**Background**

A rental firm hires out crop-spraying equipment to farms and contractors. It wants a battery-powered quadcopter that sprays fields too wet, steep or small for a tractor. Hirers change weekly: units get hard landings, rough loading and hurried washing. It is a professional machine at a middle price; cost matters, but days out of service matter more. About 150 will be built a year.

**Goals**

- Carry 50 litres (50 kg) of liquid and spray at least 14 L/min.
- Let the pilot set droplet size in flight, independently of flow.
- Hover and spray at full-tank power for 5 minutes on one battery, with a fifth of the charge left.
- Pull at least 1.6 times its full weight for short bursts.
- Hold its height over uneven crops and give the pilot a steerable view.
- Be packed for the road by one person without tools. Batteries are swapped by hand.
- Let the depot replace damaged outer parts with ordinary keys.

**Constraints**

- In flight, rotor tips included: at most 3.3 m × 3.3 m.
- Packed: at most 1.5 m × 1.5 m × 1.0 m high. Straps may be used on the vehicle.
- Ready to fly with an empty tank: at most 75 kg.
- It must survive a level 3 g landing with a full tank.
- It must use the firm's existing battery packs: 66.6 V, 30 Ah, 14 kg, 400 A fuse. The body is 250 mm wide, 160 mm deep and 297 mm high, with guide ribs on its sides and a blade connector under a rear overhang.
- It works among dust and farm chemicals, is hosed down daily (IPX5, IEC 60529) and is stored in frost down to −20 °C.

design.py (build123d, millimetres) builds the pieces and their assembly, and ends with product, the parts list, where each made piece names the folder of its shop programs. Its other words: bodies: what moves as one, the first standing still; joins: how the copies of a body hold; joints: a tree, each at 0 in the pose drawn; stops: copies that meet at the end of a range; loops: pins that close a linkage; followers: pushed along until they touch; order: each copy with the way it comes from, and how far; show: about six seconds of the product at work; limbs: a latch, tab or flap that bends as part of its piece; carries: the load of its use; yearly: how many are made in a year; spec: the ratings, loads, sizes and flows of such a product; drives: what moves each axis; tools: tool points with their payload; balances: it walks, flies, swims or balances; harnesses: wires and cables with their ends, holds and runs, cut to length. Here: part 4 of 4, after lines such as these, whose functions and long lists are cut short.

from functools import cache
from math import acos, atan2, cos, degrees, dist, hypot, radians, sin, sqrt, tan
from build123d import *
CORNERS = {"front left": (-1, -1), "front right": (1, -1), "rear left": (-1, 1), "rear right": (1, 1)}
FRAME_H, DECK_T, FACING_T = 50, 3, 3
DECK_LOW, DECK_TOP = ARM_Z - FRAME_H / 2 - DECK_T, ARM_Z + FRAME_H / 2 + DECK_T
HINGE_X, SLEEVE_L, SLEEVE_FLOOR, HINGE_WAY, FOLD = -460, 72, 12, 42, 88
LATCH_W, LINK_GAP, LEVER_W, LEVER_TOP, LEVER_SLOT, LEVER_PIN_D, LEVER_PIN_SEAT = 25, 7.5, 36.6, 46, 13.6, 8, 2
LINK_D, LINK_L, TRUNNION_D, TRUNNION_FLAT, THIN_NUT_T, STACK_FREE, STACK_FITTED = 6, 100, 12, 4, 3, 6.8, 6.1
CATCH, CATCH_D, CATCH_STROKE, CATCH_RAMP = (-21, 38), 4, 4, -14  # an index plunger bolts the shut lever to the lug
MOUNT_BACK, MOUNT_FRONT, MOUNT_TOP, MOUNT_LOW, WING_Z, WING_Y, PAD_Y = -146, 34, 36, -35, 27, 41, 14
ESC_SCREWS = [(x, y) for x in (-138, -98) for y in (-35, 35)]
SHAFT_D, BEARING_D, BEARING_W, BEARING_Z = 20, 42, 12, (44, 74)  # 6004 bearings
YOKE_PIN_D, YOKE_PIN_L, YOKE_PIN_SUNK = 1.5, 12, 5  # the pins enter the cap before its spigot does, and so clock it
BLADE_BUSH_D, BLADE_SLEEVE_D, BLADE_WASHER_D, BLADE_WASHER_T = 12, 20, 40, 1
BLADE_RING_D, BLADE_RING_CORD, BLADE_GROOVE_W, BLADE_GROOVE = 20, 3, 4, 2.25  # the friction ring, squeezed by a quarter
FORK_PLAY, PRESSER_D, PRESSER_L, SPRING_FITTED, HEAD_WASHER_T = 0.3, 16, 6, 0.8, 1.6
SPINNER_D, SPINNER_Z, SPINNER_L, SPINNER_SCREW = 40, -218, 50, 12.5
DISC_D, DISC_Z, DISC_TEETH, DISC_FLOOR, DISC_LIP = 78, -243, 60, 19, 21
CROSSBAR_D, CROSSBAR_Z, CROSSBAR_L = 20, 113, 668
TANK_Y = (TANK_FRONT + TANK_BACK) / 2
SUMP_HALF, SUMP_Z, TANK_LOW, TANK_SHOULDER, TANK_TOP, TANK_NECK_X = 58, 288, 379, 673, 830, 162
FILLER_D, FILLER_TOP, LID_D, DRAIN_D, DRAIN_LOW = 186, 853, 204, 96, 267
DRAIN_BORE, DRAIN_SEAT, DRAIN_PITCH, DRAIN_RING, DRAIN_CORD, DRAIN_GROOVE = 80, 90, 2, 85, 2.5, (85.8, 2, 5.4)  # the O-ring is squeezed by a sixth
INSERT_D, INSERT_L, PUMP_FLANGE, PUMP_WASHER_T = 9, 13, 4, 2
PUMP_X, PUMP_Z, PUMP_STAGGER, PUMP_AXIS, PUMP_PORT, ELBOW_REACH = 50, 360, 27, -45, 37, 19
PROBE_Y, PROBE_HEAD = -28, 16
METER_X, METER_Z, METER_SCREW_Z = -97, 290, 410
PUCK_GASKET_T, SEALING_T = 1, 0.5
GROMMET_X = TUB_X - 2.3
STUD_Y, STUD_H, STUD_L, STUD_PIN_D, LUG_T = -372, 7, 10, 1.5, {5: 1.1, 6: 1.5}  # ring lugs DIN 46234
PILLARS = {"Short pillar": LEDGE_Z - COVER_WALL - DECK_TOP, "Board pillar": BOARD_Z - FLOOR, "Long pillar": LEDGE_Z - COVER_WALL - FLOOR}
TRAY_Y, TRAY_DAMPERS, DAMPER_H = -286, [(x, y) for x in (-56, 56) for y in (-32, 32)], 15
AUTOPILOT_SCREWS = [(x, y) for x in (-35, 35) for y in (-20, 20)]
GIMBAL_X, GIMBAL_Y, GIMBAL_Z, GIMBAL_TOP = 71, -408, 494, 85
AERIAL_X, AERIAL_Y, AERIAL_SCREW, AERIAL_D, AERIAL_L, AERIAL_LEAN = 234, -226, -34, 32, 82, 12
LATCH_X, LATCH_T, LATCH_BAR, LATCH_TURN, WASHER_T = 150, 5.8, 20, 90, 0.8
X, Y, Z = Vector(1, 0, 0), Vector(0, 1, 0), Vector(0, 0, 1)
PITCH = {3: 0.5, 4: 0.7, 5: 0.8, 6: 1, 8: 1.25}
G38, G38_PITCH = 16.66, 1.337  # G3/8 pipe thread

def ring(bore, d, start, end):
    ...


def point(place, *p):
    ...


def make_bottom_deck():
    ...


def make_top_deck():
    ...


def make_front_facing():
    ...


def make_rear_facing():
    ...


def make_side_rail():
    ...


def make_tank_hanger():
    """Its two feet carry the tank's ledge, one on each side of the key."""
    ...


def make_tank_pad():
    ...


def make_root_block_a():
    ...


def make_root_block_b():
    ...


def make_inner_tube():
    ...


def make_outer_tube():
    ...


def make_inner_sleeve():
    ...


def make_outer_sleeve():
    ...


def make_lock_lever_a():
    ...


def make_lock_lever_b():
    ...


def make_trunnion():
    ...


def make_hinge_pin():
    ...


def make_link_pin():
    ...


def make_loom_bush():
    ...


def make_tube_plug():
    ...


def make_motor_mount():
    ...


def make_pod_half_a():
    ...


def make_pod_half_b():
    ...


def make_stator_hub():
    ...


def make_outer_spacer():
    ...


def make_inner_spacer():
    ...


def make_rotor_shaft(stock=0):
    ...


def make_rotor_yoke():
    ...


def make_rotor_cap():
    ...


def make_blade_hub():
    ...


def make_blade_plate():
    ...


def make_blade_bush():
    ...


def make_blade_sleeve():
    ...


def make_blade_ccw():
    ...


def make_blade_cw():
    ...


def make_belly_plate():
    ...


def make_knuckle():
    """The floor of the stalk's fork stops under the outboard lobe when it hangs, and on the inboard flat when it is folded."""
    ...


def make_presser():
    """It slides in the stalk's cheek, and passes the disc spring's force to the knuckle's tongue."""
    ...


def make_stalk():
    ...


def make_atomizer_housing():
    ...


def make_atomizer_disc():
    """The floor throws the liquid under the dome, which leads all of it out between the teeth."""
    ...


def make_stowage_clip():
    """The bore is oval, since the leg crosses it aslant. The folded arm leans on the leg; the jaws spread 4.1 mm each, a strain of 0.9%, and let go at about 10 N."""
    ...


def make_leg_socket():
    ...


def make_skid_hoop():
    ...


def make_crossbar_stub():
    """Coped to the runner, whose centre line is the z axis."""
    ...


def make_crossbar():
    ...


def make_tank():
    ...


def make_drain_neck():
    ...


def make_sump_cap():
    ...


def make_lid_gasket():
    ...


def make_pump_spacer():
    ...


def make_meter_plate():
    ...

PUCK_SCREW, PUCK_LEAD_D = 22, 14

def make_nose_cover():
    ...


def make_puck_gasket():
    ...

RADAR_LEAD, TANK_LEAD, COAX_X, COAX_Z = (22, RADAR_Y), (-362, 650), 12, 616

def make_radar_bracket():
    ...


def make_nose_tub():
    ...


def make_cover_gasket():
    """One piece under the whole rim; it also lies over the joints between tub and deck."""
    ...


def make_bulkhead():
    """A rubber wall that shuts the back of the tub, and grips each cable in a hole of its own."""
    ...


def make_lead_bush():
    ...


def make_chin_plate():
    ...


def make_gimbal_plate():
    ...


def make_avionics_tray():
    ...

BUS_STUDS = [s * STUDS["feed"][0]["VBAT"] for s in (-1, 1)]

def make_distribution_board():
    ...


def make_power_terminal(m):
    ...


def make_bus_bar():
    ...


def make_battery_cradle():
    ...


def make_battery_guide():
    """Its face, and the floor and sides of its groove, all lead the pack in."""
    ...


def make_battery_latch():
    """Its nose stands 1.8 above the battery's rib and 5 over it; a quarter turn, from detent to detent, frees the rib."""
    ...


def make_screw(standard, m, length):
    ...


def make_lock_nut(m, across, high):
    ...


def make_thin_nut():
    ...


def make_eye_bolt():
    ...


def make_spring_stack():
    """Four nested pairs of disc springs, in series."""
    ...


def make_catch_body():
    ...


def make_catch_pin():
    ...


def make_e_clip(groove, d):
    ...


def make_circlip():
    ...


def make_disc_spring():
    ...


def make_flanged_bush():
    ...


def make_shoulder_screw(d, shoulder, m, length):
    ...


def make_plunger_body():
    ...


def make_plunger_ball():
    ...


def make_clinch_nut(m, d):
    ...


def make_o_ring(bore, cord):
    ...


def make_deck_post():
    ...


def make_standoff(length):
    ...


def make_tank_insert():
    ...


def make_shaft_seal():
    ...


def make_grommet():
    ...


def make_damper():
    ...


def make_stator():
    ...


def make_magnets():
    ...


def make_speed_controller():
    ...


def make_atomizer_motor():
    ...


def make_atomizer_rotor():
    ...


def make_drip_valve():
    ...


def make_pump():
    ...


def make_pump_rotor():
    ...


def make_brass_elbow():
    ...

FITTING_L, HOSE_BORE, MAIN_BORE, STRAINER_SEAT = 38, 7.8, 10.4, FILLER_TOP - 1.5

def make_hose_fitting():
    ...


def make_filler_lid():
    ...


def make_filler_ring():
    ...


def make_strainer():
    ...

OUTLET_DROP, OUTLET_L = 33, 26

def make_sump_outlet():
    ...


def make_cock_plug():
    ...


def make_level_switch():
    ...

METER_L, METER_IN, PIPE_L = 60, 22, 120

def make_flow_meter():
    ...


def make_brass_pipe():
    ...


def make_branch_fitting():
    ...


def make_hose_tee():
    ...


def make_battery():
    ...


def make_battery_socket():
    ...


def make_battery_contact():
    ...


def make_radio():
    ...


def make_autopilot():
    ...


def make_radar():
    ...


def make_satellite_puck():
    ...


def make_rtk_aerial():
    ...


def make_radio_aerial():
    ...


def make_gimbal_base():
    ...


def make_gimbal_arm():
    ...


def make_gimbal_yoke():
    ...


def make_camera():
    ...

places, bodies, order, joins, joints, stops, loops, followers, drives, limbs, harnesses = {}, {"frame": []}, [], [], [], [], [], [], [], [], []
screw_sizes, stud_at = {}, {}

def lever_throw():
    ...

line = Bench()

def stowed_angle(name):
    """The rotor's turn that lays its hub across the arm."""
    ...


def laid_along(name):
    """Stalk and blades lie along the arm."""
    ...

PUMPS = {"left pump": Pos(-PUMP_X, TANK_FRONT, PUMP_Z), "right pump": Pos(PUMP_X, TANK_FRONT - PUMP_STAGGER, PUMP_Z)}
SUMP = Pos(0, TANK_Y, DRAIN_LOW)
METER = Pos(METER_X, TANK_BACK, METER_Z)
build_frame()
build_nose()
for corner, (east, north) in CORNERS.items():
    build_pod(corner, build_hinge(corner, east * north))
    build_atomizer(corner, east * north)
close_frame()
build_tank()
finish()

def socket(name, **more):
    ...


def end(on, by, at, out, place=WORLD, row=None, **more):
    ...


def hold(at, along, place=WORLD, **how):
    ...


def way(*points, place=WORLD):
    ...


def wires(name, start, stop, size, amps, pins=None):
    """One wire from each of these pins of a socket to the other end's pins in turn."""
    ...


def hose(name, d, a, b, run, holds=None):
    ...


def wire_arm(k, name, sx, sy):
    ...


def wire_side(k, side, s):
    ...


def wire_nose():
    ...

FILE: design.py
def wire_tank():
    """Pumps, meter and switch each have a plug, so that they or the whole tank come off the loom."""
    y, z = TANK_LEAD
    pumps = {name: end(f"Pump-{k}", "Deutsch 3", (s * 24, PUMP_AXIS - 1, 96), s * X, place, Y, keyed="labelled sleeves") for k, (s, (name, place)) in enumerate(zip((1, -1), PUMPS.items()), 1)}
    runs = [["board", 240, *way((25, -385, 748), (25, -353, 700), (55, -354, 654)), "wall", 70, *way((152, -352, 666)), "dab", 665,
             *way((161, -300, 650), (148, -300, 438), (141, -300, 307), (83, -290, 223), (26, -244, 262)), "fork", 82, "pumps"],
            ["pumps", 86, *way((8, -255, 428), (13, -260, 446)), "left pump"], ["pumps", 106, *way((-6, -257, 420), (-14, -285, 444)), "right pump"],
            ["fork", 235, *way((-22, -215, 332), (-70, -160, 305)), "pipe", 90, "meter"], ["pipe", 180, *way((-80, -40, 280), (-66, -66, 236)), "level"]]
    harnesses.append({
        "name": "tank loom", "after": "Strainer-1",
        "ends": {"board": socket("tank", fitted_in_place=True), **pumps, "meter": end("Flow meter-1", "M8 3", (-17.5, -44, 10), -Y, METER, keyed="labelled sleeves"),
                 "level": end("Level switch-1", "M8 3", (0, PROBE_Y, -7 - PROBE_HEAD), -Z, SUMP, exit=-X, keyed="labelled sleeves")},
        "holds": {"wall": hold((GROMMET_X, y, z), X, by="Grommet-1"), "dab": hold((160, -328, DECK_LOW - 3.5), Y, by="glue", on="Bottom deck-1"), "fork": hold((6, -248, 316), Z, tie="Hose fitting-2"),
                  "pumps": hold((-2, -232, 392), Z), "pipe": hold((METER_X, -70, METER_Z + 11.5), Y, tie="Brass pipe-1")},
        "runs": [{"via": via, "cover": "sleeve"} for via in runs],
        "wires": [wire for first, unit, size, amps in ((1, "left pump", "AWG20", 1.8), (4, "right pump", "AWG20", 1.8), (7, "meter", "AWG24", 0.1), (10, "level", "AWG24", 0.02))
                  for wire in wires("tank", "board", unit, f"{size} PTFE", amps, range(first, first + 3))]})
    hose("sump", 16, end("Sump outlet-1", "fitting", (OUTLET_L, 0, -7 - OUTLET_DROP), X, SUMP), end("Flow meter-1", "fitting", (0, METER_IN, 0), Y, METER),
         [470, *way((76, -15, 236), (58, 95, 262), (4, 165, 284), (-68, 165, 290))])


TIE_STATIONS = {"Inner": -615, "Outer": -280}
# The left hoses ride higher than the right ones. At each tie, the hose's angle from the top of the tube, and its climb:
HOSE_TIES = {"rear right": [(120, 0), (110, 0)], "front left": [(128, 0.45), (80, -0.35)],
             "front right": [(145, 0.25), (115, 0)], "rear left": [(110, 0), (85, -0.12)]}
# the free length, then station, offset to the side and height along it
PAST_HINGE = {"usual": (361, [(HINGE_X, -62, -8)]), "front left": (378, [(-513, -48, 50), (-455, -50, 70), (-385, -45, 58)])}
UNDER_NOSE = [(62, 20, -47), (37, 57, -63), (5, 66, -87)]
ROUND_POD = {"usual": (552, [(-150, -53, -22), (-60, -63, -28), (16, -60, -40), (57, -26, -44), *UNDER_NOSE]),
             "rear left": (610, [(-178, -60, -4), (-7, -78, -14), (86, -52, -34), (104, 10, -50), (62, 58, -64), UNDER_NOSE[-1]])}
wire_nose()
for count, (corner, signs) in enumerate(CORNERS.items(), 1):
    wire_arm(count, corner, *signs)
wire_side(1, "left", -1)
wire_side(2, "right", 1)
wire_tank()


# ---- Pieces

def made(material, finish, *names, **more):
    return {name: {"folder": name.lower().replace(" ", "_"), "material": material, "finish": finish, **more} for name in names}


def bought(what, material, finish, grams, *threads, **more):
    return {"bought": what, "material": material, "finish": finish, "grams": grams, **({"threads": [t for group in threads for t in group]} if threads else {}), **more}


def thread(d, points, way, length, male=False, pitch=None):
    return [{"male": male, "d": d, "pitch": pitch or PITCH.get(d, G38_PITCH), "from": Vector(p), "to": Vector(p) + way * length} for p in points]


ALU, CARBON, BLACK, ANODISED, WHITE = "aluminium 6061-T6", "aluminium 7075-T6", "#2b2b2d plastic", "#28282a anodised", "#dcdcdc plastic"
TWILL, ARM_TUBE = "#3a3a3c plastic", "roll-wrapped carbon tube 50 x 46, 3K twill, ground to h9, sold cut, drilled"
BLADE = "folding propeller blade 56 x 20 inch with moulded-in sleeve, for 60 kg of thrust, sold in balanced pairs"
INDEX_PLUNGER = "mini index plunger M8, pin 4, stroke 4, with its spring of 4 to 10 N, stainless"
MOTOR = "frameless outrunner motor 138 x 26, 50 rpm/V, 76 V, 3.9 kW, 7.5 kW for 10 s, IPX6"
SPINNER = "brushless motor 40 x 50 with driver, 54 to 76 V, 280 W, 14000 rpm, IP67"
PUMP = "diaphragm pump with brushless motor and driver, 54 to 76 V, 120 W, 8 L/min, 5 bar, G3/8, IP67"
PLUNGER = "ball plunger M6 x 14, slot, with locking patch, stainless, 19 to 28 N"
COCK = "three-way cock with swivel G3/8, 50 mesh suction filter, drain spout and push-in port for 16 mm hose"
BATTERY_SOCKET = "floating blade battery socket 100 V 400 A, 600 A for 30 s, with CAN contacts"
GIMBAL = "three-axis gimbal camera with direct-drive motors, 12 V 6 W"

pieces = {
    **made(CARBON, "#38383a anodised", "Bottom deck", "Top deck", "Front facing", "Rear facing", "Avionics tray", "Gimbal plate", "Belly plate"),
    **made(ALU, ANODISED, "Side rail", "Root block A", "Root block B", "Inner sleeve", "Outer sleeve", "Lock lever A", "Lock lever B", "Motor mount", "Stator hub", "Rotor cap", "Blade hub", "Blade plate",
           "Battery latch", "Knuckle", "Presser", "Atomizer housing", "Leg socket", "Chin plate", "Meter plate"),
    **made(ALU, "aluminium", "Outer spacer", "Inner spacer"),
    **made(ALU, "#232325 paint", "Skid hoop", "Crossbar stub"),
    **made("aluminium 5052-H32", ANODISED, "Battery cradle", "Radar bracket", "Tank hanger"),
    **made("stainless steel 420", "stainless steel", "Hinge pin", "Link pin"),
    **made("stainless steel 303", "stainless steel", "Rotor shaft", "Blade bush", "Trunnion"),
    **made("mild steel S235", "#303032 paint", "Rotor yoke"),
    **made("PA6-GF30", BLACK, "Pod half A", "Pod half B", "Stalk"),
    **made("acetal (POM)", BLACK, "Atomizer disc", "Stowage clip", "Pump spacer", "Battery guide"),
    **made("acetal (POM)", BLACK, "Sump cap", threads=thread(DRAIN_D, [(0, 0, 19)], -Z, 7.5, pitch=DRAIN_PITCH)),
    **made("foam", "black foam", "Tank pad", "Lid gasket"),
    **made("foam", "white foam", "Cover gasket"),
    **made("HDPE", "#d2d2d2 plastic", "Tank"),
    **made("HDPE", "#d2d2d2 plastic", "Drain neck", threads=thread(DRAIN_D, [(0, 0, 9.5)], Z, 11.5, True, DRAIN_PITCH)),
    **made("ASA", WHITE, "Nose cover", "Nose tub"),
    **made("rubber EPDM", "black rubber", "Loom bush", "Tube plug", "Puck gasket", "Bulkhead", "Lead bush"),
    **made("FR4", "black", "Distribution board"),
    **{name: {"bought": size, "finish": "stainless steel"} for name, size in screw_sizes.items()},  # all go in with thread-locker, and pipe threads with sealant
    "Lock nut M3": {"bought": "ISO10511 M3"},
    "Lock nut M4": {"bought": "ISO10511 M4"},
    "Lock nut M5": {"bought": "ISO7040 M5"},
    "Lock nut M6": {"bought": "ISO7040 M6"},
    "Thin nut M6": {"bought": "ISO4035 M6"},
    "E-clip 5": {"bought": "DIN6799 5"},
    "Washer M4": {"bought": "ISO7089 M4"},
    "Washer M5": {"bought": "ISO7089 M5"},
    "Washer M6": {"bought": "ISO7089 M6"},
    "Clinch nut M4": {"bought": "CLINCH M4"},
    "Clinch nut M5": {"bought": "CLINCH M5"},
    "Sump ring": {"bought": "ORING 85x2.5", "material": "rubber FKM"},
    "Friction ring": {"bought": "ORING 20x3", "material": "rubber FKM"},  # 90 Shore A
    "Inner tube": bought(ARM_TUBE, "carbon fibre", TWILL, 123),
    "Outer tube": bought(ARM_TUBE + " and slotted", "carbon fibre", TWILL, 223),
    "Crossbar": bought(f"carbon tube 20 x 16, 3K twill, cut to {CROSSBAR_L}", "carbon fibre", TWILL, 117),
    **{f"Blade {hand}": bought(f"{BLADE}, {hand}", "carbon-filled nylon PA66-CF20", "#3c3c3e plastic", 390) for hand in ("CCW", "CW")},
    **{f"Blade sleeve {hand}": bought(f"{BLADE}, {hand}", CARBON, "#55524a anodised", 9) for hand in ("CCW", "CW")},
    "Eye bolt": bought("eye bolt DIN 444 LB M6 x 100, A4", "stainless steel 316", "stainless steel", 22, thread(LINK_D, [(0, 0, LINK_L)], -Z, 88, True)),
    "Spring stack": bought(f"stack of eight disc springs 12.5 x 6.2 x 0.7, four pairs in series, {STACK_FREE} high when free, 1000 N at {STACK_FITTED}", "stainless spring steel 301", "stainless steel", 4),
    "Lever screw": bought("low-head shoulder screw 8 x 8, M6 x 6, 12.9, zinc flake", "alloy steel", "zinc steel", 6.5, thread(6, [(0, 0, -0.8)], -Z, 5.2, True)),
    "Catch body": bought(INDEX_PLUNGER, "stainless steel", "stainless steel", 6, thread(8, [(0, 0, 0)], -Z, 5.5, True)),
    "Catch pin": bought(INDEX_PLUNGER, "stainless steel", BLACK, 5),
    "Yoke pin": bought("slotted spring pin ISO 8752 1.5 x 12, heavy duty, 1.58 kN", "stainless spring steel 301", "stainless steel", 0.1),
    "Plunger body": bought(PLUNGER, "stainless steel", "stainless steel", 2, thread(6, [(0, 0, -14)], Z, 14, True)),
    "Plunger ball": bought(PLUNGER, "hardened steel", "stainless steel", 0.2),
    "Deck post": bought("hexagon standoff M4 x 50, female-female, 7 across flats, stainless", "stainless steel", "stainless steel", 15, thread(4, [(0, 0, 0)], Z, 10), thread(4, [(0, 0, FRAME_H)], -Z, 10)),
    "Bearing outer ring": {"bought": "BEARING 6004"},
    "Bearing inner ring": {"bought": "BEARING 6004"},
    "Circlip": bought("bore circlip DIN 472 42 x 1.75, groove 44.5 x 1.85", "spring steel", "blackened steel", 5.4, flexible=True),
    "Disc spring": bought("disc spring 15 x 6.2 x 0.7, 1.1 high when free, 620 N at 0.8", "stainless spring steel 301", "stainless steel", 0.8, flexible=True),
    "Pump washer": bought("heavy washer DIN 7349 M5, 5.3 x 15 x 2", "stainless steel", "stainless steel", 2.4),
    "Shaft washer": bought("large washer ISO 7093 M8, 8.4 x 24 x 2", "stainless steel", "stainless steel", 6.2),
    "Disc washer": bought("large washer ISO 7093 M3, 3.2 x 9 x 0.8", "stainless steel", "stainless steel", 0.35),
    "Sealing washer": bought("rubber sealing washer 3.2 x 6 x 0.5", "rubber EPDM", "black rubber", 0.02),
    "Sealing ring": bought("nylon sealing ring 3.2 x 5.5 x 0.5", "PA6", "white plastic", 0.01),
    "Blade washer": bought("PTFE washer 12 x 40 x 1", "PTFE", "dark grey plastic", 2.5),
    "Hinge bush": bought("flanged plain bush 6 x 8 x 10, flange 12, bronze", "bronze", "bronze", 2.4),
    "Shoulder screw": bought("shoulder screw 5 x 6, M4, 12.9, zinc flake", "alloy steel", "zinc steel", 3.4, thread(4, [(0, 0, -0.8)], -Z, 7.2, True)),
    **{name: bought(f"stainless threaded pillar M3, {length:g} long, with a 6 mm stud", "stainless steel", "stainless steel", round(0.2 * length + 0.1, 1), thread(3, [(0, 0, 0)], -Z, 6, True), thread(3, [(0, 0, length)], -Z, 5))
       for name, length in PILLARS.items()},
    "Grommet": bought("rubber grommet for an 18 mm hole in a 3 mm wall, bore 6", "rubber EPDM", "black rubber", 3),
    "Tank insert": bought("closed-end heat-set insert M5, knurl 9.4 x 12, for a 9.0 hole", "stainless steel 316", "stainless steel", 4.8, thread(5, [(0, 0, 0)], -Z, 10.5)),
    "Damper": bought("rubber buffer mount 15 x 15 M4, two tapped holes", "rubber", "black rubber", 7, thread(4, [(0, 0, 0)], Z, 6.5), thread(4, [(0, 0, DAMPER_H)], -Z, 6.5)),
    "Shaft seal": bought("rotary shaft seal 6 x 16 x 7, type A, fkm", "rubber FKM", "black rubber", 2),
    "Stator": bought(MOTOR, "electrical steel and copper", "copper", 1450),
    "Magnets": bought(MOTOR, "neodymium", "nickel", 235),
    "Speed controller": bought("field-oriented motor controller 18S 80 V, 120 A a phase, 200 A peak, CAN and PWM, potted, with sealed 8 mm bullet sockets, IPX6", "aluminium", "#333335 paint", 360, thread(4, [(x, y, MOUNT_TOP) for x, y in ESC_SCREWS], Z, 9)),
    "Atomizer motor": bought(SPINNER, "aluminium", "aluminium", 180, thread(3, [(s * SPINNER_SCREW, 0, SPINNER_Z) for s in (-1, 1)], Z, 6)),
    "Atomizer rotor": bought(SPINNER, "stainless steel", "stainless steel", 62, thread(3, [(0, 0, DISC_Z - 5.8)], Z, 9)),
    "Drip valve": bought("swivel elbow with anti-drip check valve and 2.5 mm metering orifice, M8, 12 mm hose", "PP", "#555557 plastic", 8, thread(8, [(0, 0, 0)], -Y, 5, True)),
    "Pump": bought(PUMP, "PA6-GF30", BLACK, 640, *[thread(G38, [(s * PUMP_PORT, PUMP_AXIS, 0)], -s * X, 10) for s in (-1, 1)]),
    "Pump rotor": bought(PUMP, "steel", "steel", 130),
    "Brass elbow": bought("street elbow G3/8 male to female, brass", "brass", "brass", 55, thread(G38, [(0, 0, 0)], -X, 9, True), thread(G38, [(ELBOW_REACH, 0, -ELBOW_REACH)], Z, 10)),
    "Hose fitting": bought("long push-in fitting G3/8, 12 mm hose, 10 bar", "brass", "nickel", 55, thread(G38, [(0, 0, 0)], Z, 8, True)),
    "Filler lid": bought("vented sprayer tank lid 8 inch, thread 186 x 6", "PP", "#38383a plastic", 260, thread(FILLER_D, [(0, 0, TANK_TOP + 2)], Z, 21, pitch=6)),
    "Filler ring": bought("spin-weld neck for an 8 inch tank lid, thread 186 x 6", "HDPE", "#38383a plastic", 75, thread(FILLER_D, [(0, 0, FILLER_TOP)], -Z, 21, True, 6)),
    "Strainer": bought("basket strainer for an 8 inch filler, stainless mesh", "stainless steel", "stainless steel", 110),
    "Sump outlet": bought(COCK, "PP", BLACK, 28, thread(G38, [(0, 0, 0)], Z, 7, True)),
    "Cock plug": bought(COCK, "PP", BLACK, 5),
    "Level switch": bought("screw-in capacitive level switch M8 x 65 with FKM seal, 12 V, IP67", "PP", BLACK, 10, thread(8, [(0, 0, 0)], Z, 9, True)),
    "Flow meter": bought("electromagnetic flow meter 20 L/min, 12 V, G3/8 and 16 mm hose", "PP", BLACK, 120, thread(G38, [(0, -METER_L, 0)], Y, 11), thread(4, [(x, 0, 8) for x in (-18, 18)], -Y, 9)),
    "Brass pipe": bought("long hexagon nipple G3/8 x 138, brass", "brass", "brass", 240, thread(G38, [(0, 0, 0)], -Z, 9, True), thread(G38, [(0, 0, PIPE_L)], Z, 9, True)),
    "Branch fitting": bought("push-in twin elbow G3/8 female, two 12 mm hoses", "acetal", "#2a5fb0 plastic", 35, thread(G38, [(0, 0, 0)], -Y, 10)),
    "Hose tee": bought("push-in tee for 12 mm hose, with lug", "acetal", BLACK, 20),
    "Battery": bought("lithium battery pack 18S 66.6 V 30 Ah with BMS protection, current and cell readings by CAN, precharge, thermistors and 400 A fuse", "PC", "#303032 plastic", 14000),
    "Battery socket": bought(BATTERY_SOCKET, "PBT-GF30 V0", BLACK, 190),
    "Battery contact": bought(BATTERY_SOCKET, "copper", "copper", 10),
    **{f"Power terminal M{m}": bought(f"press-fit power terminal with M{m} x {STUD_L} stud, {(m - 1) ** 2} pins, {amps} A, tinned", "brass", "nickel", grams, thread(m, [(0, 0, STUD_H)], Z, STUD_L, True))
       for m, amps, grams in ((5, 160, 8), (6, 250, 12))},

    "Bus bar": bought(f"press-fit bus bar with two M6 x {STUD_L} studs, 51 pins, 500 A, tinned", "copper", "nickel", 70, thread(6, [(x, 0, STUD_H) for x in BUS_STUDS], Z, STUD_L, True)),
    "Radio": bought("control and video radio 2.4 GHz, 12 V 5 W", "aluminium", ANODISED, 75),
    "Autopilot": bought("flight controller with IMUs, barometer, dual RTK receiver, three CAN ports and two supply inputs, 5 V 4 W", "aluminium", ANODISED, 130, thread(3, [(x, y, 0) for x, y in AUTOPILOT_SCREWS], Z, 7)),
    "Radar": bought("24 GHz radar module, CAN, 12 V 2 W, IP67", "PC", BLACK, 95),
    "Satellite puck": bought("GNSS and compass module, CAN, 5 V", "PC", "#38383a plastic", 60, thread(3, [(x, 0, 0) for x in (-PUCK_SCREW, PUCK_SCREW)], Z, 7)),
    "RTK aerial": bought("helical RTK aerial on a mast, with lead", "PC", BLACK, 45, thread(5, [(0, 0, 0)], Z, 9)),
    "Radio aerial": bought("2.4 GHz aerial on a foot, with lead", "PC", BLACK, 35, thread(4, [(AERIAL_SCREW, 0, 0)], -Z, 7)),
    "Gimbal base": bought(GIMBAL, "aluminium", ANODISED, 35, thread(3, [(x, 0, GIMBAL_TOP) for x in (-13, 13)], -Z, 7)),
    "Gimbal arm": bought(GIMBAL, "aluminium", ANODISED, 40),
    "Gimbal yoke": bought(GIMBAL, "aluminium", ANODISED, 35),
    "Camera": bought(GIMBAL, "aluminium", "#3c3c3e paint", 55),
}


def spraying(turns):
    """Rotors, discs and pumps after so many turns; diagonal rotors turn the same way."""
    return {**{f"{name} {part}": start + sx * sy * 360 * turns for name, (sx, sy) in CORNERS.items() for part, start in (("rotor", stowed_angle(name)), ("disc", 0))}, **{name: 360 * turns for name in PUMPS}}


def folding(lever):
    return {joint: value for name in CORNERS for joint, value in {**laid_along(name), f"{name} catch": CATCH_STROKE, f"{name} lever": lever}.items()}


if __name__ == "__main__":
    assembly = Compound(children=[
        *[at * make_bottom_deck() for at in places["Bottom deck"]],  # Bottom deck
        *[at * make_top_deck() for at in places["Top deck"]],  # Top deck
        *[at * make_front_facing() for at in places["Front facing"]],  # Front facing
        *[at * make_rear_facing() for at in places["Rear facing"]],  # Rear facing
        *[at * make_inner_tube() for at in places["Inner tube"]],  # Inner tube
        *[at * make_outer_tube() for at in places["Outer tube"]],  # Outer tube
        *[at * make_crossbar() for at in places["Crossbar"]],  # Crossbar
        *[at * make_avionics_tray() for at in places["Avionics tray"]],  # Avionics tray
        *[at * make_gimbal_plate() for at in places["Gimbal plate"]],  # Gimbal plate
        *[at * make_belly_plate() for at in places["Belly plate"]],  # Belly plate
        *[at * make_side_rail() for at in places["Side rail"]],  # Side rail
        *[at * make_tank_hanger() for at in places["Tank hanger"]],  # Tank hanger
        *[at * make_root_block_a() for at in places["Root block A"]],  # Root block A
        *[at * make_root_block_b() for at in places["Root block B"]],  # Root block B
        *[at * make_inner_sleeve() for at in places["Inner sleeve"]],  # Inner sleeve
        *[at * make_outer_sleeve() for at in places["Outer sleeve"]],  # Outer sleeve
        *[at * make_lock_lever_a() for at in places["Lock lever A"]],  # Lock lever A
        *[at * make_lock_lever_b() for at in places["Lock lever B"]],  # Lock lever B
        *[at * make_motor_mount() for at in places["Motor mount"]],  # Motor mount
        *[at * make_stator_hub() for at in places["Stator hub"]],  # Stator hub
        *[at * make_rotor_cap() for at in places["Rotor cap"]],  # Rotor cap
        *[at * make_blade_hub() for at in places["Blade hub"]],  # Blade hub
        *[at * make_blade_plate() for at in places["Blade plate"]],  # Blade plate
        *[at * make_battery_latch() for at in places["Battery latch"]],  # Battery latch
        *[at * make_knuckle() for at in places["Knuckle"]],  # Knuckle
        *[at * make_presser() for at in places["Presser"]],  # Presser
        *[at * make_leg_socket() for at in places["Leg socket"]],  # Leg socket
        *[at * make_chin_plate() for at in places["Chin plate"]],  # Chin plate
        *[at * make_meter_plate() for at in places["Meter plate"]],  # Meter plate
        *[at * make_outer_spacer() for at in places["Outer spacer"]],  # Outer spacer
        *[at * make_inner_spacer() for at in places["Inner spacer"]],  # Inner spacer
        *[at * make_skid_hoop() for at in places["Skid hoop"]],  # Skid hoop
        *[at * make_crossbar_stub() for at in places["Crossbar stub"]],  # Crossbar stub
        *[at * make_battery_cradle() for at in places["Battery cradle"]],  # Battery cradle
        *[at * make_radar_bracket() for at in places["Radar bracket"]],  # Radar bracket
        *[at * make_trunnion() for at in places["Trunnion"]],  # Trunnion
        *[at * make_hinge_pin() for at in places["Hinge pin"]],  # Hinge pin
        *[at * make_link_pin() for at in places["Link pin"]],  # Link pin
        *[at * make_rotor_shaft() for at in places["Rotor shaft"]],  # Rotor shaft
        *[at * make_blade_bush() for at in places["Blade bush"]],  # Blade bush
        *[at * make_blade_sleeve() for at in places["Blade sleeve CCW"]],  # Blade sleeve CCW
        *[at * make_blade_sleeve() for at in places["Blade sleeve CW"]],  # Blade sleeve CW
        *[at * make_rotor_yoke() for at in places["Rotor yoke"]],  # Rotor yoke
        *[at * make_blade_ccw() for at in places["Blade CCW"]],  # Blade CCW
        *[at * make_blade_cw() for at in places["Blade CW"]],  # Blade CW
        *[at * make_pod_half_a() for at in places["Pod half A"]],  # Pod half A
        *[at * make_pod_half_b() for at in places["Pod half B"]],  # Pod half B
        *[at * make_stalk() for at in places["Stalk"]],  # Stalk
        *[at * make_atomizer_housing() for at in places["Atomizer housing"]],  # Atomizer housing
        *[at * make_atomizer_disc() for at in places["Atomizer disc"]],  # Atomizer disc
        *[at * make_pump_spacer() for at in places["Pump spacer"]],  # Pump spacer
        *[at * make_battery_guide() for at in places["Battery guide"]],  # Battery guide
        *[at * make_sump_cap() for at in places["Sump cap"]],  # Sump cap
        *[at * make_stowage_clip() for at in places["Stowage clip"]],  # Stowage clip
        *[at * make_lid_gasket() for at in places["Lid gasket"]],  # Lid gasket
        *[at * make_tank() for at in places["Tank"]],  # Tank
        *[at * make_tank_pad() for at in places["Tank pad"]],  # Tank pad
        *[at * make_drain_neck() for at in places["Drain neck"]],  # Drain neck
        *[at * make_nose_cover() for at in places["Nose cover"]],  # Nose cover
        *[at * make_nose_tub() for at in places["Nose tub"]],  # Nose tub
        *[at * make_bulkhead() for at in places["Bulkhead"]],  # Bulkhead
        *[at * make_cover_gasket() for at in places["Cover gasket"]],  # Cover gasket
        *[at * make_loom_bush() for at in places["Loom bush"]],  # Loom bush
        *[at * make_lead_bush() for at in places["Lead bush"]],  # Lead bush
        *[at * make_tube_plug() for at in places["Tube plug"]],  # Tube plug
        *[at * make_puck_gasket() for at in places["Puck gasket"]],  # Puck gasket
        *[at * make_distribution_board() for at in places["Distribution board"]],  # Distribution board
        *[at * make_power_terminal(5) for at in places["Power terminal M5"]],  # Power terminal M5
        *[at * make_power_terminal(6) for at in places["Power terminal M6"]],  # Power terminal M6
        *[at * make_bus_bar() for at in places["Bus bar"]],  # Bus bar
        *[at * make_screw("ISO7380", 4, 10) for at in places["Button screw M4x10"]],  # Button screw M4x10
        *[at * make_screw("ISO4762", 4, 8) for at in places["Cap screw M4x8"]],  # Cap screw M4x8
        *[at * make_screw("ISO4762", 4, 16) for at in places["Cap screw M4x16"]],  # Cap screw M4x16
        *[at * make_screw("ISO4762", 5, 20) for at in places["Cap screw M5x20"]],  # Cap screw M5x20
        *[at * make_screw("ISO7380", 4, 16) for at in places["Button screw M4x16"]],  # Button screw M4x16
        *[at * make_screw("ISO7380", 5, 16) for at in places["Button screw M5x16"]],  # Button screw M5x16
        *[at * make_screw("ISO7380", 4, 8) for at in places["Button screw M4x8"]],  # Button screw M4x8
        *[at * make_screw("ISO7380", 3, 8) for at in places["Button screw M3x8"]],  # Button screw M3x8
        *[at * make_screw("ISO7380", 3, 12) for at in places["Button screw M3x12"]],  # Button screw M3x12
        *[at * make_screw("ISO4762", 4, 12) for at in places["Cap screw M4x12"]],  # Cap screw M4x12
        *[at * make_screw("ISO7380", 3, 6) for at in places["Button screw M3x6"]],  # Button screw M3x6
        *[at * make_screw("ISO7380", 4, 6) for at in places["Button screw M4x6"]],  # Button screw M4x6
        *[at * make_screw("ISO4762", 8, 16) for at in places["Cap screw M8x16"]],  # Cap screw M8x16
        *[at * make_screw("ISO4762", 5, 18) for at in places["Cap screw M5x18"]],  # Cap screw M5x18
        *[at * make_screw("ISO4762", 5, 25) for at in places["Cap screw M5x25"]],  # Cap screw M5x25
        *[at * make_screw("ISO4762", 3, 10) for at in places["Cap screw M3x10"]],  # Cap screw M3x10
        *[at * make_screw("ISO7380", 6, 45) for at in places["Button screw M6x45"]],  # Button screw M6x45
        *[at * make_screw("ISO7380", 4, 12) for at in places["Button screw M4x12"]],  # Button screw M4x12
        *[at * make_screw("ISO7380", 5, 10) for at in places["Button screw M5x10"]],  # Button screw M5x10
        *[at * make_screw("ISO7380", 5, 12) for at in places["Button screw M5x12"]],  # Button screw M5x12
        *[at * make_screw("ISO4762", 4, 10) for at in places["Cap screw M4x10"]],  # Cap screw M4x10
        *[at * make_screw("ISO4762", 5, 14) for at in places["Cap screw M5x14"]],  # Cap screw M5x14
        *[at * make_screw("ISO4762", 5, 40) for at in places["Cap screw M5x40"]],  # Cap screw M5x40
        *[at * make_screw("ISO4762", 5, 12) for at in places["Cap screw M5x12"]],  # Cap screw M5x12
        *[at * make_screw("ISO4762", 8, 40) for at in places["Cap screw M8x40"]],  # Cap screw M8x40
        *[at * make_lock_nut(3, 5.5, 4) for at in places["Lock nut M3"]],  # Lock nut M3
        *[at * make_lock_nut(4, 7, 5) for at in places["Lock nut M4"]],  # Lock nut M4
        *[at * make_lock_nut(5, 8, 6.2) for at in places["Lock nut M5"]],  # Lock nut M5
        *[at * make_lock_nut(6, 10, 7) for at in places["Lock nut M6"]],  # Lock nut M6
        *[at * make_thin_nut() for at in places["Thin nut M6"]],  # Thin nut M6
        *[at * make_e_clip(5, 11) for at in places["E-clip 5"]],  # E-clip 5
        *[at * ring(4.3, 9, 0, WASHER_T) for at in places["Washer M4"]],  # Washer M4
        *[at * ring(5.3, 15, 0, PUMP_WASHER_T) for at in places["Pump washer"]],  # Pump washer
        *[at * ring(5.3, 10, 0, 1) for at in places["Washer M5"]],  # Washer M5
        *[at * ring(6.4, 12, 0, HEAD_WASHER_T) for at in places["Washer M6"]],  # Washer M6
        *[at * make_clinch_nut(4, 7.9) for at in places["Clinch nut M4"]],  # Clinch nut M4
        *[at * make_clinch_nut(5, 8.7) for at in places["Clinch nut M5"]],  # Clinch nut M5
        *[at * make_o_ring(BLADE_RING_D, BLADE_RING_CORD) for at in places["Friction ring"]],  # Friction ring
        *[at * make_o_ring(DRAIN_RING, DRAIN_CORD) for at in places["Sump ring"]],  # Sump ring
        *[at * make_eye_bolt() for at in places["Eye bolt"]],  # Eye bolt
        *[at * make_spring_stack() for at in places["Spring stack"]],  # Spring stack
        *[at * make_shoulder_screw(LEVER_PIN_D, 8, 6, 6) for at in places["Lever screw"]],  # Lever screw
        *[at * make_catch_body() for at in places["Catch body"]],  # Catch body
        *[at * make_catch_pin() for at in places["Catch pin"]],  # Catch pin
        *[at * ring(YOKE_PIN_D - 0.6, YOKE_PIN_D, 0, YOKE_PIN_L) for at in places["Yoke pin"]],  # Yoke pin
        *[at * make_plunger_body() for at in places["Plunger body"]],  # Plunger body
        *[at * make_plunger_ball() for at in places["Plunger ball"]],  # Plunger ball
        *[at * make_deck_post() for at in places["Deck post"]],  # Deck post
        *[at * ring(27.2, BEARING_D, 0, BEARING_W) for at in places["Bearing outer ring"]],  # Bearing outer ring
        *[at * ring(SHAFT_D, 27, 0, BEARING_W) for at in places["Bearing inner ring"]],  # Bearing inner ring
        *[at * make_circlip() for at in places["Circlip"]],  # Circlip
        *[at * make_disc_spring() for at in places["Disc spring"]],  # Disc spring
        *[at * ring(8.4, 24, 0, 2) for at in places["Shaft washer"]],  # Shaft washer
        *[at * ring(3.2, 9, 0, 0.8) for at in places["Disc washer"]],  # Disc washer
        *[at * ring(3.2, 6, 0, SEALING_T) for at in places["Sealing washer"]],  # Sealing washer
        *[at * ring(3.2, 5.5, 0, SEALING_T) for at in places["Sealing ring"]],  # Sealing ring
        *[at * ring(BLADE_BUSH_D, BLADE_WASHER_D, 0, BLADE_WASHER_T) for at in places["Blade washer"]],  # Blade washer
        *[at * make_flanged_bush() for at in places["Hinge bush"]],  # Hinge bush
        *[at * make_shoulder_screw(5, 6, 4, 8) for at in places["Shoulder screw"]],  # Shoulder screw
        *[at * make_standoff(PILLARS["Short pillar"]) for at in places["Short pillar"]],  # Short pillar
        *[at * make_standoff(PILLARS["Board pillar"]) for at in places["Board pillar"]],  # Board pillar
        *[at * make_standoff(PILLARS["Long pillar"]) for at in places["Long pillar"]],  # Long pillar
        *[at * make_grommet() for at in places["Grommet"]],  # Grommet
        *[at * make_tank_insert() for at in places["Tank insert"]],  # Tank insert
        *[at * make_damper() for at in places["Damper"]],  # Damper
        *[at * make_shaft_seal() for at in places["Shaft seal"]],  # Shaft seal
        *[at * make_stator() for at in places["Stator"]],  # Stator
        *[at * make_magnets() for at in places["Magnets"]],  # Magnets
        *[at * make_speed_controller() for at in places["Speed controller"]],  # Speed controller
        *[at * make_atomizer_motor() for at in places["Atomizer motor"]],  # Atomizer motor
        *[at * make_atomizer_rotor() for at in places["Atomizer rotor"]],  # Atomizer rotor
        *[at * make_drip_valve() for at in places["Drip valve"]],  # Drip valve
        *[at * make_pump() for at in places["Pump"]],  # Pump
        *[at * make_pump_rotor() for at in places["Pump rotor"]],  # Pump rotor
        *[at * make_brass_elbow() for at in places["Brass elbow"]],  # Brass elbow
        *[at * make_hose_fitting() for at in places["Hose fitting"]],  # Hose fitting
        *[at * make_filler_lid() for at in places["Filler lid"]],  # Filler lid
        *[at * make_filler_ring() for at in places["Filler ring"]],  # Filler ring
        *[at * make_strainer() for at in places["Strainer"]],  # Strainer
        *[at * make_sump_outlet() for at in places["Sump outlet"]],  # Sump outlet
        *[at * make_cock_plug() for at in places["Cock plug"]],  # Cock plug
        *[at * make_level_switch() for at in places["Level switch"]],  # Level switch
        *[at * make_flow_meter() for at in places["Flow meter"]],  # Flow meter
        *[at * make_brass_pipe() for at in places["Brass pipe"]],  # Brass pipe
        *[at * make_branch_fitting() for at in places["Branch fitting"]],  # Branch fitting
        *[at * make_hose_tee() for at in places["Hose tee"]],  # Hose tee
        *[at * make_battery() for at in places["Battery"]],  # Battery
        *[at * make_battery_socket() for at in places["Battery socket"]],  # Battery socket
        *[at * make_battery_contact() for at in places["Battery contact"]],  # Battery contact
        *[at * make_radio() for at in places["Radio"]],  # Radio
        *[at * make_autopilot() for at in places["Autopilot"]],  # Autopilot
        *[at * make_radar() for at in places["Radar"]],  # Radar
        *[at * make_satellite_puck() for at in places["Satellite puck"]],  # Satellite puck
        *[at * make_rtk_aerial() for at in places["RTK aerial"]],  # RTK aerial
        *[at * make_radio_aerial() for at in places["Radio aerial"]],  # Radio aerial
        *[at * make_gimbal_base() for at in places["Gimbal base"]],  # Gimbal base
        *[at * make_gimbal_arm() for at in places["Gimbal arm"]],  # Gimbal arm
        *[at * make_gimbal_yoke() for at in places["Gimbal yoke"]],  # Gimbal yoke
        *[at * make_camera() for at in places["Camera"]],  # Camera
    ])

product = {
    "name": "Crop-spraying quadcopter, 50 L",
    "yearly": 150,
    "pieces": pieces,
    "bodies": bodies,
    "joins": joins,
    "joints": joints,
    "stops": stops,
    "loops": loops,
    "followers": followers,
    "limbs": limbs,
    "drives": drives,
    "tools": [{"on": "Tank-1", "at": [0, TANK_Y, 570], "payload_kg": 50}],
    "balances": True,
    "harnesses": harnesses,
    "order": order,
    "carries": [{"on": ["Tank-1"], "newtons": 490}],
    "show": [
        {"move": {**spraying(3), "camera pan": 70, "camera tilt": 75, "camera roll": 15}, "seconds": 2, "steady": True},
        {"move": {**spraying(6), "camera pan": 0, "camera tilt": 0, "camera roll": 0}, "seconds": 2, "steady": True},
        {"move": folding(0), "seconds": 0.8},
        {"move": folding(lever_throw()), "seconds": 1.6},
    ],
    "spec": {
        "grams": 57400,
        "size": [None, None, 870],
        "volts": 66.6,
        "watts": 15300,  # hovering and spraying with a full tank
        "flows": [
            {"of": "water", "bar": 0, "in": [0, TANK_Y, 570], "out": point(SUMP, OUTLET_L - 2, 0, -7 - OUTLET_DROP), "open": {"cock": 0}, "shut": {"cock": -90}, "bore": 8},
            {"of": "water", "bar": 3, **{mouth: point(PUMPS["left pump"], s * (PUMP_PORT + ELBOW_REACH), PUMP_AXIS, 2 - ELBOW_REACH - FITTING_L) for mouth, s in (("in", 1), ("out", -1))}, "bore": 7},
        ],
        "loads": [{"on": f"Stator hub-{k}", "newtons": 580, "way": [0, 0, 1]} for k in (1, 4)],
    },
}
